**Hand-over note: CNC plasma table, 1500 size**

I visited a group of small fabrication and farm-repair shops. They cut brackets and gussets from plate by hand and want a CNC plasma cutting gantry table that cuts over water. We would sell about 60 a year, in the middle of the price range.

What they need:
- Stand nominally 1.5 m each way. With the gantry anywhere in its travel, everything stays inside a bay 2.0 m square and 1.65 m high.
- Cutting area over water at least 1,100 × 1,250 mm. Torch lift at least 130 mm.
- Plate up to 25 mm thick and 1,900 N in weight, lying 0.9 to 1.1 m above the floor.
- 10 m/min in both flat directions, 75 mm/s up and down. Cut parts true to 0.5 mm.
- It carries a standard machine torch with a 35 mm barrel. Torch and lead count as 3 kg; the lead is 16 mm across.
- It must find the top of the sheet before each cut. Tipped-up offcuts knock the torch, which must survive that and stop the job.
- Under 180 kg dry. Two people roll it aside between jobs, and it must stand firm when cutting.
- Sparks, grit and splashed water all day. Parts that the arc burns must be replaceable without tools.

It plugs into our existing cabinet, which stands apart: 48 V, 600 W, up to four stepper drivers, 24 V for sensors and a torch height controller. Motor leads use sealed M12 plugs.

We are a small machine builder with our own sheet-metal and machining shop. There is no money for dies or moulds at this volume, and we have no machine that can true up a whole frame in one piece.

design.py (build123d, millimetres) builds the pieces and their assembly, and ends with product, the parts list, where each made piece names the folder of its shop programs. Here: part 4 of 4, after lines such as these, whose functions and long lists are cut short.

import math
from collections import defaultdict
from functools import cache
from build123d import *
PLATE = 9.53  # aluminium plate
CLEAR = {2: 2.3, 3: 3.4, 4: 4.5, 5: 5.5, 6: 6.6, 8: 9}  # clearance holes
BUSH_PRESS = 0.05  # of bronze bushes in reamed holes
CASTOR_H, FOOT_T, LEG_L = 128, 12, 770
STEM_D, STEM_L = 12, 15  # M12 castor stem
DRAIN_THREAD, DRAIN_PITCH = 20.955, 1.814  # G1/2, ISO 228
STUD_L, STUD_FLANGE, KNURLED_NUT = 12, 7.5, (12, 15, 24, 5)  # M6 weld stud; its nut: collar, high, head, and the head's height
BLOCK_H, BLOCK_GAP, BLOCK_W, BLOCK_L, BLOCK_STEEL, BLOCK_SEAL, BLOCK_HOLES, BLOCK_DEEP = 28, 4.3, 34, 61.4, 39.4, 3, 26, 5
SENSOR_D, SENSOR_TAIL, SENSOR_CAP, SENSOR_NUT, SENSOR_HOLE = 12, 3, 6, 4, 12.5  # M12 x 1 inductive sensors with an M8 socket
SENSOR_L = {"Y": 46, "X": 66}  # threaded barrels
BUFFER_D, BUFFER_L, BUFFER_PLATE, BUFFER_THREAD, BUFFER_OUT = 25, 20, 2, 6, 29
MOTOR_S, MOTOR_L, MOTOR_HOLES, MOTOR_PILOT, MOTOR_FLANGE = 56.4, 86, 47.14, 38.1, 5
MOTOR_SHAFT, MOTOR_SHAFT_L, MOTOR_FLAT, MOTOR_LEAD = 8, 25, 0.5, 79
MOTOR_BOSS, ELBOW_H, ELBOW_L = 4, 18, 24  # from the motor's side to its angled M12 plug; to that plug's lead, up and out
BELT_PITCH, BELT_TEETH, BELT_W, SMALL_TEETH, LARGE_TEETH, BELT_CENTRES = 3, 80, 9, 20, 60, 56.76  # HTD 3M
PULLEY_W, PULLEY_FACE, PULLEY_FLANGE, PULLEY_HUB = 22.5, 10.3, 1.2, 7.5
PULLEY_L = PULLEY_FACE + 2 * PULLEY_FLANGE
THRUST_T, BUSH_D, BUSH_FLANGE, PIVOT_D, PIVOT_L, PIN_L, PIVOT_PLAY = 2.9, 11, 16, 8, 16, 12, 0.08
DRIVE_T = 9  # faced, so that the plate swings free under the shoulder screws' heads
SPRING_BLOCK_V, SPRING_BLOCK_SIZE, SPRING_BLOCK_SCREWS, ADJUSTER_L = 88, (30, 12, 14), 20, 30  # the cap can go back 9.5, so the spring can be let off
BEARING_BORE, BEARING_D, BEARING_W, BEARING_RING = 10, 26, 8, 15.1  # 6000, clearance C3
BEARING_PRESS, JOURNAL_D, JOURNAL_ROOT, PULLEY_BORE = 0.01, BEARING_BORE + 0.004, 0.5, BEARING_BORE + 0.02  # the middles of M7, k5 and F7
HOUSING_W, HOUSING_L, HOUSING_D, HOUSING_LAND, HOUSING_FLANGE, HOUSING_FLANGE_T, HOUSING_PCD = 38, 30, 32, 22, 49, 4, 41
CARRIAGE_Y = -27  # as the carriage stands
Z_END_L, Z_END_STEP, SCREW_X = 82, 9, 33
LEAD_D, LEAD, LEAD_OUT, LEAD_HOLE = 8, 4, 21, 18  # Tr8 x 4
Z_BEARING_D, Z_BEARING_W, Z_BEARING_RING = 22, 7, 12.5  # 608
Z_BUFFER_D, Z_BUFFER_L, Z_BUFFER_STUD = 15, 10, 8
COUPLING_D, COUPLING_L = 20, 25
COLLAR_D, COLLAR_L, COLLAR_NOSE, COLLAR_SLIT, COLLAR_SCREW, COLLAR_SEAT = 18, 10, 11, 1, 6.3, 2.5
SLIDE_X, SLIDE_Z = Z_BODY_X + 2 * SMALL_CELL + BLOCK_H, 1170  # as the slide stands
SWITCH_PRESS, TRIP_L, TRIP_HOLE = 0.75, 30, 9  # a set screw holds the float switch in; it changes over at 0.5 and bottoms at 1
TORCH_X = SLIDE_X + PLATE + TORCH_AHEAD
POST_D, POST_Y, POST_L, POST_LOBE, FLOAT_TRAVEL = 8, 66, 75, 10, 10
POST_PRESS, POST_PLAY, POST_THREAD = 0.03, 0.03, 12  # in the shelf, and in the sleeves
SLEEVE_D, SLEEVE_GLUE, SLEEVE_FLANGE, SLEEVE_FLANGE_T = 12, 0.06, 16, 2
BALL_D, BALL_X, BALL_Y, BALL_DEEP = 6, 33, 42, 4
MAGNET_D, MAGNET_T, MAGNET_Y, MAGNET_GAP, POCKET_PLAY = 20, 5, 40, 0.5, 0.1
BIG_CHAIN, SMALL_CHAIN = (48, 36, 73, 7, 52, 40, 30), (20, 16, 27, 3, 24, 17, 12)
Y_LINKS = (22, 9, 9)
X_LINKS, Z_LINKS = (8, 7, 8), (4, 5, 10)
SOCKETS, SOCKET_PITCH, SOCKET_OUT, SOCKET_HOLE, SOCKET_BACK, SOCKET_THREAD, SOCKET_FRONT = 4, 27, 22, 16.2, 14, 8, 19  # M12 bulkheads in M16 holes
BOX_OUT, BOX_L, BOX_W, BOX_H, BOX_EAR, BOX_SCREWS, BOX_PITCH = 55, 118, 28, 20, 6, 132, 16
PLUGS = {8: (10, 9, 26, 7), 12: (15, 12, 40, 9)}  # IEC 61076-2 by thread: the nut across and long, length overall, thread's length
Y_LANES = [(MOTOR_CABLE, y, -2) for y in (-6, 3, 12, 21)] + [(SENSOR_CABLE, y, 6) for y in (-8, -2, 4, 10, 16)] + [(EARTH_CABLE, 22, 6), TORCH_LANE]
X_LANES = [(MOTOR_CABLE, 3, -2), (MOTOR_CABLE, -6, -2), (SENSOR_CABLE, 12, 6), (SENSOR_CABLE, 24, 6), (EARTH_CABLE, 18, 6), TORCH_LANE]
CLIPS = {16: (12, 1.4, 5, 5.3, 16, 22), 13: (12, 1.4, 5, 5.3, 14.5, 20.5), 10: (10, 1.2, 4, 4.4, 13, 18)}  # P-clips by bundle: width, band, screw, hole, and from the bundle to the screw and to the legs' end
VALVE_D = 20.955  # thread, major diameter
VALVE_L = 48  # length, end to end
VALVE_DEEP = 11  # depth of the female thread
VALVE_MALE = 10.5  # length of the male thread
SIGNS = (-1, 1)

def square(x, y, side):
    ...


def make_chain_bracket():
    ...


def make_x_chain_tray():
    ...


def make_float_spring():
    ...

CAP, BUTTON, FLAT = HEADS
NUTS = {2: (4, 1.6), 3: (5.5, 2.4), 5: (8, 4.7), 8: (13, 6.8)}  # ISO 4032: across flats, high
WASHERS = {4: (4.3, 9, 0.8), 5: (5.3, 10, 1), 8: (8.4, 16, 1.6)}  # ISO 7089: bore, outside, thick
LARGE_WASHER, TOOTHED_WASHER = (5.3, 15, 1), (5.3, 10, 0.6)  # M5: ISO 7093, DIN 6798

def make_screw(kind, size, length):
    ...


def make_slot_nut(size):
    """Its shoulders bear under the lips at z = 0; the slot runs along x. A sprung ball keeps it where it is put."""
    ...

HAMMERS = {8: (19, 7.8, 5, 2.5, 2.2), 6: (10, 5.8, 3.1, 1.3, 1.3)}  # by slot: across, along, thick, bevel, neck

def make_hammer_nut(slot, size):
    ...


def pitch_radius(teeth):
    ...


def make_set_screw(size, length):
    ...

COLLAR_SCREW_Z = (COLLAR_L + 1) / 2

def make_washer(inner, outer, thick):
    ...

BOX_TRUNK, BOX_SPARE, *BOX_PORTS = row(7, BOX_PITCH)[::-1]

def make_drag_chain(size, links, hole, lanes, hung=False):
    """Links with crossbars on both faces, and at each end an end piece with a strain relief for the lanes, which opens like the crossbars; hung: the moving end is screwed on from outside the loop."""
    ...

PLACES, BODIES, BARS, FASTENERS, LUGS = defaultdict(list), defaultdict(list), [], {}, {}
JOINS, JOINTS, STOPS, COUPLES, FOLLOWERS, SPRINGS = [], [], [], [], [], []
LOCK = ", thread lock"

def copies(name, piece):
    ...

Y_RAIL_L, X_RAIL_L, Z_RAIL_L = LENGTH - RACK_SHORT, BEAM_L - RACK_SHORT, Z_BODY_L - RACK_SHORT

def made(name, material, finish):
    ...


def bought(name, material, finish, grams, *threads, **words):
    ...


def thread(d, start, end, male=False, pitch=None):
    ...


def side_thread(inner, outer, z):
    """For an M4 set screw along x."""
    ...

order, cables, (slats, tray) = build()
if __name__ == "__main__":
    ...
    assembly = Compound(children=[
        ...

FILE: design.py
        *copies("Float spring", make_float_spring()),  # Float spring
        *copies("Large washer M5", make_washer(*LARGE_WASHER)),  # Large washer M5
        *copies("Chain bracket", make_chain_bracket()),  # Chain bracket
        *copies("Y chain", make_drag_chain(BIG_CHAIN, Y_LINKS, CLEAR[5], Y_LANES)),  # Y chain
        *copies("X chain tray", make_x_chain_tray()),  # X chain tray
        *copies("X chain", make_drag_chain(BIG_CHAIN, X_LINKS, CLEAR[5], X_LANES)),  # X chain
        *copies("Button screw M3x12, thread lock", make_screw(BUTTON, 3, 12)),  # Button screw M3x12, thread lock
        *copies("Button screw M3x20, thread lock", make_screw(BUTTON, 3, 20)),  # Button screw M3x20, thread lock
        *copies("Button screw M4x8, thread lock", make_screw(BUTTON, 4, 8)),  # Button screw M4x8, thread lock
        *copies("Button screw M4x12, thread lock", make_screw(BUTTON, 4, 12)),  # Button screw M4x12, thread lock
        *copies("Button screw M5x10, thread lock", make_screw(BUTTON, 5, 10)),  # Button screw M5x10, thread lock
        *copies("Button screw M5x12, thread lock", make_screw(BUTTON, 5, 12)),  # Button screw M5x12, thread lock
        *copies("Button screw M5x14, thread lock", make_screw(BUTTON, 5, 14)),  # Button screw M5x14, thread lock
        *copies("Button screw M5x20, thread lock", make_screw(BUTTON, 5, 20)),  # Button screw M5x20, thread lock
        *copies("Button screw M6x10, thread lock", make_screw(BUTTON, 6, 10)),  # Button screw M6x10, thread lock
        *copies("Button screw M6x12", make_screw(BUTTON, 6, 12)),  # Button screw M6x12
        *copies("Button screw M6x12, thread lock", make_screw(BUTTON, 6, 12)),  # Button screw M6x12, thread lock
        *copies("Button screw M6x14", make_screw(BUTTON, 6, 14)),  # Button screw M6x14
        *copies("Button screw M6x20", make_screw(BUTTON, 6, 20)),  # Button screw M6x20
        *copies("Button screw M6x35, thread lock", make_screw(BUTTON, 6, 35)),  # Button screw M6x35, thread lock
        *copies("Button screw M8x14, thread lock", make_screw(BUTTON, 8, 14)),  # Button screw M8x14, thread lock
        *copies("Button screw M8x16", make_screw(BUTTON, 8, 16)),  # Button screw M8x16
        *copies("Button screw M8x16, thread lock", make_screw(BUTTON, 8, 16)),  # Button screw M8x16, thread lock
        *copies("Button screw M8x20", make_screw(BUTTON, 8, 20)),  # Button screw M8x20
        *copies("Button screw M8x25, thread lock", make_screw(BUTTON, 8, 25)),  # Button screw M8x25, thread lock
        *copies("Cap screw M2x10, thread lock", make_screw(CAP, 2, 10)),  # Cap screw M2x10, thread lock
        *copies("Cap screw M2x20, thread lock", make_screw(CAP, 2, 20)),  # Cap screw M2x20, thread lock
        *copies("Cap screw M3x8, thread lock", make_screw(CAP, 3, 8)),  # Cap screw M3x8, thread lock
        *copies("Cap screw M3x10, thread lock", make_screw(CAP, 3, 10)),  # Cap screw M3x10, thread lock
        *copies("Cap screw M4x8, thread lock", make_screw(CAP, 4, 8)),  # Cap screw M4x8, thread lock
        *copies("Cap screw M4x10, thread lock", make_screw(CAP, 4, 10)),  # Cap screw M4x10, thread lock
        *copies("Cap screw M4x12, thread lock", make_screw(CAP, 4, 12)),  # Cap screw M4x12, thread lock
        *copies("Cap screw M4x14, thread lock", make_screw(CAP, 4, 14)),  # Cap screw M4x14, thread lock
        *copies("Cap screw M4x16, thread lock", make_screw(CAP, 4, 16)),  # Cap screw M4x16, thread lock
        *copies("Cap screw M4x20", make_screw(CAP, 4, 20)),  # Cap screw M4x20
        *copies("Cap screw M4x20, thread lock", make_screw(CAP, 4, 20)),  # Cap screw M4x20, thread lock
        *copies("Cap screw M5x10, thread lock", make_screw(CAP, 5, 10)),  # Cap screw M5x10, thread lock
        *copies("Cap screw M5x16, thread lock", make_screw(CAP, 5, 16)),  # Cap screw M5x16, thread lock
        *copies("Cap screw M5x20", make_screw(CAP, 5, 20)),  # Cap screw M5x20
        *copies("Cap screw M5x20, thread lock", make_screw(CAP, 5, 20)),  # Cap screw M5x20, thread lock
        *copies("Cap screw M5x50, thread lock", make_screw(CAP, 5, 50)),  # Cap screw M5x50, thread lock
        *copies("Countersunk screw M5x30", make_screw(FLAT, 5, 30)),  # Countersunk screw M5x30
        *copies("Countersunk screw M5x30, thread lock", make_screw(FLAT, 5, 30)),  # Countersunk screw M5x30, thread lock
        *copies("Countersunk screw M8x25", make_screw(FLAT, 8, 25)),  # Countersunk screw M8x25
        *copies("Earthing nut M5", make_hammer_nut(8, 5)),  # Earthing nut M5
        *copies("Earthing nut M6", make_hammer_nut(8, 6)),  # Earthing nut M6
        *copies("Hammer nut 6 M4", make_hammer_nut(6, 4)),  # Hammer nut 6 M4
        *copies("Hammer nut 6 M5", make_hammer_nut(6, 5)),  # Hammer nut 6 M5
        *copies("Hammer nut 8 M4", make_hammer_nut(8, 4)),  # Hammer nut 8 M4
        *copies("Hammer nut 8 M5", make_hammer_nut(8, 5)),  # Hammer nut 8 M5
        *copies("Set screw M4x4, thread lock", make_set_screw(4, 4)),  # Set screw M4x4, thread lock
        *copies("Set screw M4x6, thread lock", make_set_screw(4, 6)),  # Set screw M4x6, thread lock
        *copies("Set screw M4x10, thread lock", make_set_screw(4, 10)),  # Set screw M4x10, thread lock
        *copies("Set screw M4x30, thread lock", make_set_screw(4, TRIP_L)),  # Set screw M4x30, thread lock
        *copies("Set screw M6x30", make_set_screw(6, ADJUSTER_L)),  # Set screw M6x30
        *copies("Slot nut M6", make_slot_nut(6)),  # Slot nut M6
        *copies("Slot nut M8", make_slot_nut(8)),  # Slot nut M8
    ])

    families = [("aluminium 6063-T6", "aluminium", ["Leg", "Side beam", "Cross beam", "Side stretcher", "End stretcher", "Knee brace", "Chain shelf", "Runner", "Gantry beam", "Z body"]),
                ("aluminium 6061-T6", "aluminium", ["Foot plate", "Motor spacer"]),
                ("aluminium 6061-T6", "black anodised", ["Side plate left", "Side plate right", "Drive plate", "Bearing housing", "Spring block", "Carriage plate", "Drive shelf", "Z bottom plate",
                                                                  "Z top plate", "Nut block", "Slide plate", "Torch shelf", "Float plate", "Torch clamp", "Tray stop", "Buffer post", "Switch block"]),
                ("mild steel S235", "black paint", ["Front corner near", "Front corner far", "Rear corner near", "Rear corner far", "Name plate", "Sensor bracket",
                                                    "X chain tray", "Switch tab", "Z chain tab", "Belt guard", "Belt guard far"]),
                ("mild steel S235", "#6a6a6c paint", ["Chain bracket"]),
                ("stainless steel 304", "#6a6a6c stainless steel", ["Tray half", "Tray end", "Drain socket"]),
                ("mild steel S235", "zinc steel", ["Y chain tray", "Socket panel"]),
                ("mild steel S235", "blackened steel", ["Breakaway plate"]),
                ("mild steel S235", "steel", ["Slat", "Slat comb"]),
                ("steel C45", "blackened steel", ["Y rack", "X rack"]),
                ("steel C45", "steel", ["Pinion shaft", "Pulley spacer", "Bearing spacer", "Spring cap"]),
                ("phosphor bronze", "bronze", ["Pivot bush", "Thrust washer", "Guide sleeve"]),
                ("spring steel", "yellow paint", ["Mesh spring"]),
                ("spring steel", "zinc steel", ["Float spring"])]
    castor, block = "levelling castor 76, M12 stem, 500 kg", "profile rail 15 block, standard, 11.4 kN"
    switch, roller = [f"sealed subminiature microswitch 20 x 10 x 6.4{kind}, IP67, 3 A 125 V, 2.8 tabs" for kind in ("", " with roller lever")]
    stepper, lead_set = "NEMA stepper motor 23, 56 x 86, D shaft 8, 2.45 N m, 3 A, with a keyed M12 socket", "lead screw Tr8 x 4, 300 long, with flanged brass nut"
    sensor, socket = "inductive proximity sensor M12 x 1, thread {} long, non-flush, 10 mm on all metals, 24 V 0.2 W, keyed M8 socket", "keyed bulkhead connector M12, male to female, 4 poles, 250 V, 4 A, IP67"
    valve, plug = "mini ball valve G1/2, male to female, T handle, 15 bar", "keyed cable plug M{}, {}, moulded on, IP67"
    m8, m12 = PLUGS[8][3], PLUGS[12][3]
    pieces = {name: made(name, material, finish) for material, finish, names in families for name in names} | FASTENERS | {
        "Corner bracket": bought("corner bracket 40 x 40 for profile 40, slot 8, die-cast", "aluminium A380", "aluminium", 36),
        "Gusset": bought("corner bracket 80 x 80 for profile 40, slot 8, die-cast", "aluminium A380", "aluminium", 90),
        **{f"Slot nut M{d}": bought(f"T-slot nut for profile, slot 8, M{d}, drop-in with ball, steel", "mild steel", "zinc steel", 12.6, thread(d, (0, 0, 1.2), (0, 0, -6.4))) for d in (6, 8)},
        **{f"Hammer nut {slot} M{d}": bought(f"hammer nut for profile, slot {slot}, M{d}, steel", "mild steel", "zinc steel", grams, thread(d, (0, 0, HAMMERS[slot][4]), (0, 0, -HAMMERS[slot][2])))
           for slot, grams in ((8, 5.4), (6, 1.3)) for d in (4, 5)},
        **{f"Earthing nut M{d}": bought(f"toothed earthing nut for profile, slot 8, M{d}, steel", "mild steel", "zinc steel", 5.4, thread(d, (0, 0, HAMMERS[8][4]), (0, 0, -HAMMERS[8][2]))) for d in (5, 6)},
        "Castor body": bought(castor, "aluminium A380", "white paint", 850, thread(STEM_D, (0, 0, CASTOR_H), (0, 0, CASTOR_H + STEM_L), True)),
        "Castor wheel": bought(castor, "PA6", "black plastic", 160),
        "Castor pad": bought(castor, "steel, with a nitrile sole", "black plastic", 300),
        "Castor thumbwheel": bought(castor, "ABS", "red plastic", 35),
        "Weld stud": bought("weld stud M6 x 12, ISO 13918 PT, stainless A2", "stainless steel 304", "stainless steel", 2.3, thread(6, (0, 0, 1), (0, 0, STUD_L), True)),
        "Knurled nut": bought("knurled nut M6, high, stainless, DIN 466", "stainless steel 303", "stainless steel", 23, thread(6, (0, 0, 0), (0, 0, KNURLED_NUT[1]))),
        "Valve body": bought(valve, "brass", "nickel", 95, *[thread(VALVE_D, (s * VALVE_L / 2, 0, 0), (s * (VALVE_L / 2 - deep), 0, 0), s < 0, DRAIN_PITCH) for s, deep in zip(SIGNS, (VALVE_MALE, VALVE_DEEP))]),
        "Valve handle": bought(valve, "aluminium", "red paint", 8),
        **{f"{axis} rail": bought(f"profile rail 15, {length} long", "bearing steel", "ground steel", round(1.45 * length)) for axis, length in zip("YXZ", (Y_RAIL_L, X_RAIL_L, Z_RAIL_L))},
        "Guide block": bought(block, "bearing steel", "ground steel", 165, *[thread(4, (*p, BLOCK_H), (*p, BLOCK_H - BLOCK_DEEP)) for p in square(0, 0, BLOCK_HOLES)]),
        "Block caps": bought(block, "acetal (POM)", "green plastic", 12),
        "Block seals": bought(block, "steel, with nitrile lips", "#c8402a plastic", 3),
        "Buffer": bought("rubber buffer mount 25 x 20 M6, two tapped holes", "rubber, 55 shore a", "black rubber", 25.6,
                         thread(BUFFER_THREAD, (0, 0, 0), (0, 0, BUFFER_THREAD)), thread(BUFFER_THREAD, (0, 0, BUFFER_L), (0, 0, BUFFER_L - BUFFER_THREAD))),
        "Z buffer": bought("rubber stop buffer 15 x 10, one stud M4 x 8", "rubber, 55 shore a", "black rubber", 4.2, thread(4, (0, 0, 0), (0, 0, -Z_BUFFER_STUD), True)),
        **{f"{axis} proximity sensor": bought(sensor.format(length), "brass, nickel plated", "nickel", round(0.65 * length), thread(SENSOR_D, (0, 0, -SENSOR_CAP), (0, 0, -SENSOR_CAP - length), True, 1),
                                              thread(8, (0, 0, -SENSOR_CAP - length - SENSOR_TAIL), (0, 0, -SENSOR_CAP - length - SENSOR_TAIL - m8), True, 1))
           for axis, length in SENSOR_L.items()},
        **{f"{axis} sensor cap": bought(sensor.format(length), "PBT", "orange plastic", 1) for axis, length in SENSOR_L.items()},
        "Sensor nut": bought("panel nut M12 x 1, 17 across, 4 thick", "brass, nickel plated", "nickel", 4.5, thread(SENSOR_D, (0, 0, 0), (0, 0, SENSOR_NUT), pitch=1)),
        "Microswitch": bought(switch, "PBT", "black plastic", 1.3),
        "Switch terminals": bought(switch, "brass", "silver-plated", 0.28),
        "Switch plunger": bought(switch, "PBT", "red plastic", 0.02),
        "Roller switch": bought(roller, "PBT", "black plastic", 1.3),
        "Roller terminals": bought(roller, "brass", "silver-plated", 0.28),
        "Roller lever": bought(roller, "stainless steel 301", "stainless steel", 0.25),
        "Switch plug": bought("keyed sealing plug for a 20 x 10 microswitch, three 2.8 receptacles, moulded on", "PA6", "black plastic", 1.6),
        "Stepper stator": bought(stepper, "laminated steel", "black paint", 900, thread(12, *[(0, -MOTOR_S / 2 - MOTOR_BOSS - y, -MOTOR_LEAD) for y in (0, m12)], True, 1)),
        "Stepper rotor": bought(stepper, "steel", "ground steel", 300),
        "Motor plug": bought(plug.format(12, "female, angled, 4 poles, 4 A, for 4 x 0.75 mm2 shielded"), "PA6", "black plastic", 12, thread(12, (0, 0, 0), (0, 0, m12), pitch=1)),
        "Panel plug": bought(plug.format(12, "male, straight, 4 poles, 4 A, for 4 x 0.75 mm2 shielded"), "PA6", "black plastic", 12, thread(12, (0, 0, 0), (0, 0, -m12), True, 1)),
        "Sensor plug": bought(plug.format(8, "female, straight, 3 poles, 3 A"), "PA6", "black plastic", 3, thread(8, (0, 0, 0), (0, 0, m8), pitch=1)),
        "Box plug": bought(plug.format(8, "male, straight, 3 poles, 3 A"), "PA6", "black plastic", 3.5, thread(8, (0, 0, 0), (0, 0, -m8), True, 1)),
        "Sensor box": bought("sensor distribution box, six keyed M8 ports, M12 trunk socket with 8 poles, 24 V, IP67", "PBT", "black plastic", 95,
                             *[thread(8, (x, 0, BOX_H), (x, 0, BOX_H - m8 - 1), pitch=1) for x in BOX_PORTS]),
        "Ring terminal": bought("bare ring terminal 4 mm2, M5", "copper, tinned", "tin", 1.5),
        "Toothed washer": bought("toothed lock washer DIN 6798 A, M5, 10 x 0.6", "spring steel", "zinc steel", 0.25),
        "Large pulley": bought("timing pulley HTD 3M, 60 teeth, 9 mm belt, bore 10, no hub, no flanges", "aluminium 6061", "black anodised", 80, side_thread(PULLEY_BORE / 2, pitch_radius(LARGE_TEETH) - 2, PULLEY_L / 2)),
        "Small pulley": bought("timing pulley HTD 3M, 20 teeth, 9 mm belt, bore 8", "aluminium 6061", "black anodised", 11, side_thread(MOTOR_SHAFT / 2, 8, PULLEY_L + PULLEY_HUB / 2)),
        "Timing belt": bought("timing belt HTD round-tooth 3 mm, 9 wide, endless, 240 long, 80 teeth", "rubber", "black rubber", 4.7, flexible=True),
        "Circlip": bought("shaft circlip DIN 471 10 x 1, groove 9.6 x 1.1", "spring steel", "blackened steel", 0.4, flexible=True),
        **{f"Bearing {size} {part}": {"bought": f"BEARING {size}"} for size in (6000, 608) for part in ("outer", "inner")},
        **{f"Shoulder screw 8x{length}{LOCK}": bought(f"shoulder screw 8 x {length}, M6, ISO 7379, 12.9", "alloy steel 12.9", "ground steel", grams, thread(6, (0, 0, -2.6), (0, 0, -11), True))
           for length, grams in ((PIN_L, 12), (PIVOT_L, 13.5))},
        "Disc spring": bought("disc spring DIN 2093 B, 16 x 8.2 x 0.6, 410 N", "spring steel 51CrV4", "phosphated, dark grey", 0.7, flexible=True),
        "Float post": bought("hardened and ground shaft 8 h6 x 75, one end tapped M5", "bearing steel", "ground steel", 28, thread(5, (0, 0, POST_L), (0, 0, POST_L - POST_THREAD))),
        "Magnet": {"bought": f"MAGNET {MAGNET_D}x{MAGNET_T}"},
        "Seat ball": {"bought": f"BALL {BALL_D}"},
        **{f"Nut M{d}": {"bought": f"ISO4032 M{d}"} for d in NUTS},
        "Large washer M5": bought("large or penny washer ISO7093 M5, 15 x 1, zinc steel", "mild steel", "zinc steel", 1.2),
        "Thin nut M6": {"bought": "ISO4035 M6"},
        **{f"Washer M{d}": {"bought": f"ISO7089 M{d}"} for d in WASHERS},
        "Lead screw": bought(lead_set, "stainless steel 304", "steel", 95),
        "Lead nut": bought(lead_set, "brass", "brass", 11),
        "Lock collar": bought("slit clamping collar 8 x 18 x 10 with nose, for an M3 screw", "steel", "blackened steel", 12, thread(3, *[(-x, COLLAR_SCREW, COLLAR_SCREW_Z) for x in (COLLAR_SLIT / 2, COLLAR_SCREW)])),
        "Coupling": bought("beam coupling 20 x 25, bores 8 and 8", "aluminium 7075", "aluminium", 17, *[side_thread(LEAD_D / 2, COUPLING_D / 2, z) for z in (4.5, COUPLING_L - 4.5)]),
        "Y chain": bought("drag chain 25 x 57, radius 135, 39 links, opening, with end pieces and split strain reliefs", "PA6", "#68686a plastic", 1800),
        "X chain": bought("drag chain 25 x 57, radius 105, 22 links, opening, with end pieces and split strain reliefs", "PA6", "#68686a plastic", 1050),
        "Z chain": bought("drag chain 10 x 20, radius 30, 18 links, opening, with end pieces and split strain reliefs", "PA6", "#68686a plastic", 75),
        "Grommet strip": bought("grommet strip for 10 mm plate, cut to 75", "HDPE", "black plastic", 0.9, flexible=True),
        **{f"P-clip {d}": bought(f"nylon P-clip {d} mm, {wide} wide, M{screw}, black", "PA6", "black plastic", grams, flexible=True) for (d, (wide, _, screw, *_)), grams in zip(CLIPS.items(), (1.64, 1.43, 0.85))},
        "Motor socket shell": bought(socket, "brass, nickel plated", "nickel", 19, thread(16, (0, 0, 0), (0, 0, SOCKET_THREAD), True, 1),
                                     thread(12, (0, 0, -SOCKET_BACK), (0, 0, m12 + 1 - SOCKET_BACK), pitch=1)),
        "Motor socket insert": bought(socket, "PA6, with brass pins", "black plastic", 2),
        "Socket nut": bought("panel nut M16 x 1, 18 across, 2 thick", "brass, nickel plated", "nickel", 1.4, thread(16, (0, 0, 0), (0, 0, 2), pitch=1))}
    product = {
        "name": "CNC plasma cutting gantry table",
        "yearly": 60,
        "pieces": pieces,
        "bodies": dict(BODIES),
        "joins": JOINS,
        "joints": JOINTS,
        "stops": STOPS,
        "couples": COUPLES,
        "followers": FOLLOWERS,
        "springs": SPRINGS,
        "slings": [["Y chain-1", "frame", "gantry"], ["X chain-1", "gantry", "carriage"], ["Z chain-1", "carriage", "lifter"]],
        # The drivers are set to 1.5 A, for the belts' sake: a motor then gives 1 N m at rest, 0.85 at 398 rpm (10 m/min) and 0.45 at 1125 rpm (75 mm/s).
        # A belt bears 81 N for good, which is 190 N at the pinion; the pinion rides out of its rack at 290 N. The lead screw's efficiency is 38%.
        "drives": [{"joint": "Y", "by": ["Stepper stator-1", "Stepper rotor-1"], "rated": 380, "peak": 470, "speed": 167},
                   {"joint": "X", "by": ["Stepper stator-4", "Stepper rotor-4"], "rated": 190, "peak": 235, "speed": 167},
                   {"joint": "Z", "by": ["Stepper stator-3", "Stepper rotor-3"], "rated": 250, "peak": 600, "speed": 75}],
        "tools": [{"on": "Torch clamp-1", "at": [TORCH_X, CARRIAGE_Y, SLIDE_Z], "payload_kg": 3}],
        # The cabinet stands apart and plugs into five sealed M12 sockets, 4 A a pin for the motors.
        # 48 V, 12.5 A: its switching supply is fused, and feeds four stepper drivers, 1.5 A a phase; the latching stop button drops this rail and the torch relay.
        #   Y near, Y far, X and Z motor: drivers 1 to 4, bulkhead sockets 1 to 4, cables 1 to 4 (4 x 0.75 mm2, shielded, a moulded plug at each end).
        # 24 V, 1 A: its second supply feeds the sensor box (24 V, 0 V, five signals).
        #   Y near, X and Y far proximity sensor, Z home switch, float switch: controller inputs 1 to 5, ports 1 to 5, cables 5 to 9 (3 x 0.25 mm2, a moulded plug at each end).
        #   Both switches are wired shut at rest, so that a broken core stops Z. The float switch opens when the torch touches down, and when it is knocked
        #   off its seat: unless the controller is probing, that stops the drives and the arc.
        # Earth: the cabinet's earth lead goes on the panel's upper stud. The panel bonds the stand through its earthing nuts, and four green and yellow leads of 4 mm2,
        #   cables 10 to 13, bond panel to tray, panel to gantry, gantry to carriage and carriage to torch shelf, so that no current passes the ball guides.
        # Slats, combs and tray touch metal to metal, and are part of the work circuit: the work lead goes on the tray's M8 stud, and its clamp on the sheet.
        # The torch lead, 16 across, comes with the torch. It lies in the outer lane of the Y and X chains and in the two clips between them;
        #   the X chain's end grips it on the carriage, and a free loop goes on to the torch.
        "cables": cables,
        "order": order,
        "show": [{"move": {"Y": 300, "X": -450, "Z": 40}, "seconds": 1},
                 {"move": {"Z": -45}, "seconds": 0.6},
                 {"move": {"X": 450}, "seconds": 1.2},
                 {"move": {"Y": -280}, "seconds": 1},
                 {"move": {"X": -450}, "seconds": 1.2},
                 {"move": {"Y": 300}, "seconds": 1},
                 {"move": {"Z": 95}, "seconds": 0.6}],
        "carries": [{"on": slats, "newtons": 1900}, {"on": tray, "newtons": 750}],
        "tolerances": {"Bearing housing": {"features": [{"at": [0, 0, z], "size": "JS7"} for z in (BEARING_W / 2, HOUSING_L - BEARING_W / 2)]},
                       **{f"Z {end} plate": {"features": [{"at": [SCREW_X, 0, PLATE - Z_BEARING_W / 2], "size": "JS7"}]} for end in ("bottom", "top")},
                       "Pinion shaft": {"features": [{"at": [JOURNAL_D / 2, 0, HOUSING_W + HOUSING_L / 2], "size": "js5"}]},
                       "Drive plate": {"datums": [[0, HOUSING_PCD / 2, 0]], "features": [{"at": [0, HOUSING_PCD / 2, DRIVE_T], "place": 0.03}]},
                       "Pivot bush": {"datums": [[BUSH_FLANGE / 2 - 1, 0, 0]],
                                      "features": [{"at": [(BUSH_D + BUSH_PRESS) / 2, 0, THRUST_T + DRIVE_T / 2], "size": "js7"}, {"at": [BUSH_FLANGE / 2 - 1, 0, THRUST_T], "place": 0.03}]},
                       "Guide sleeve": {"features": [{"at": [(SLEEVE_D - SLEEVE_GLUE) / 2, 0, SLEEVE_FLANGE_T + PLATE / 2], "size": "js8"}]}},
        "spec": {"grams": 150000,
                 "volts": 48, "watts": 600,
                 "mates": [["Z top plate-1", "NEMA 23"]]},
    }
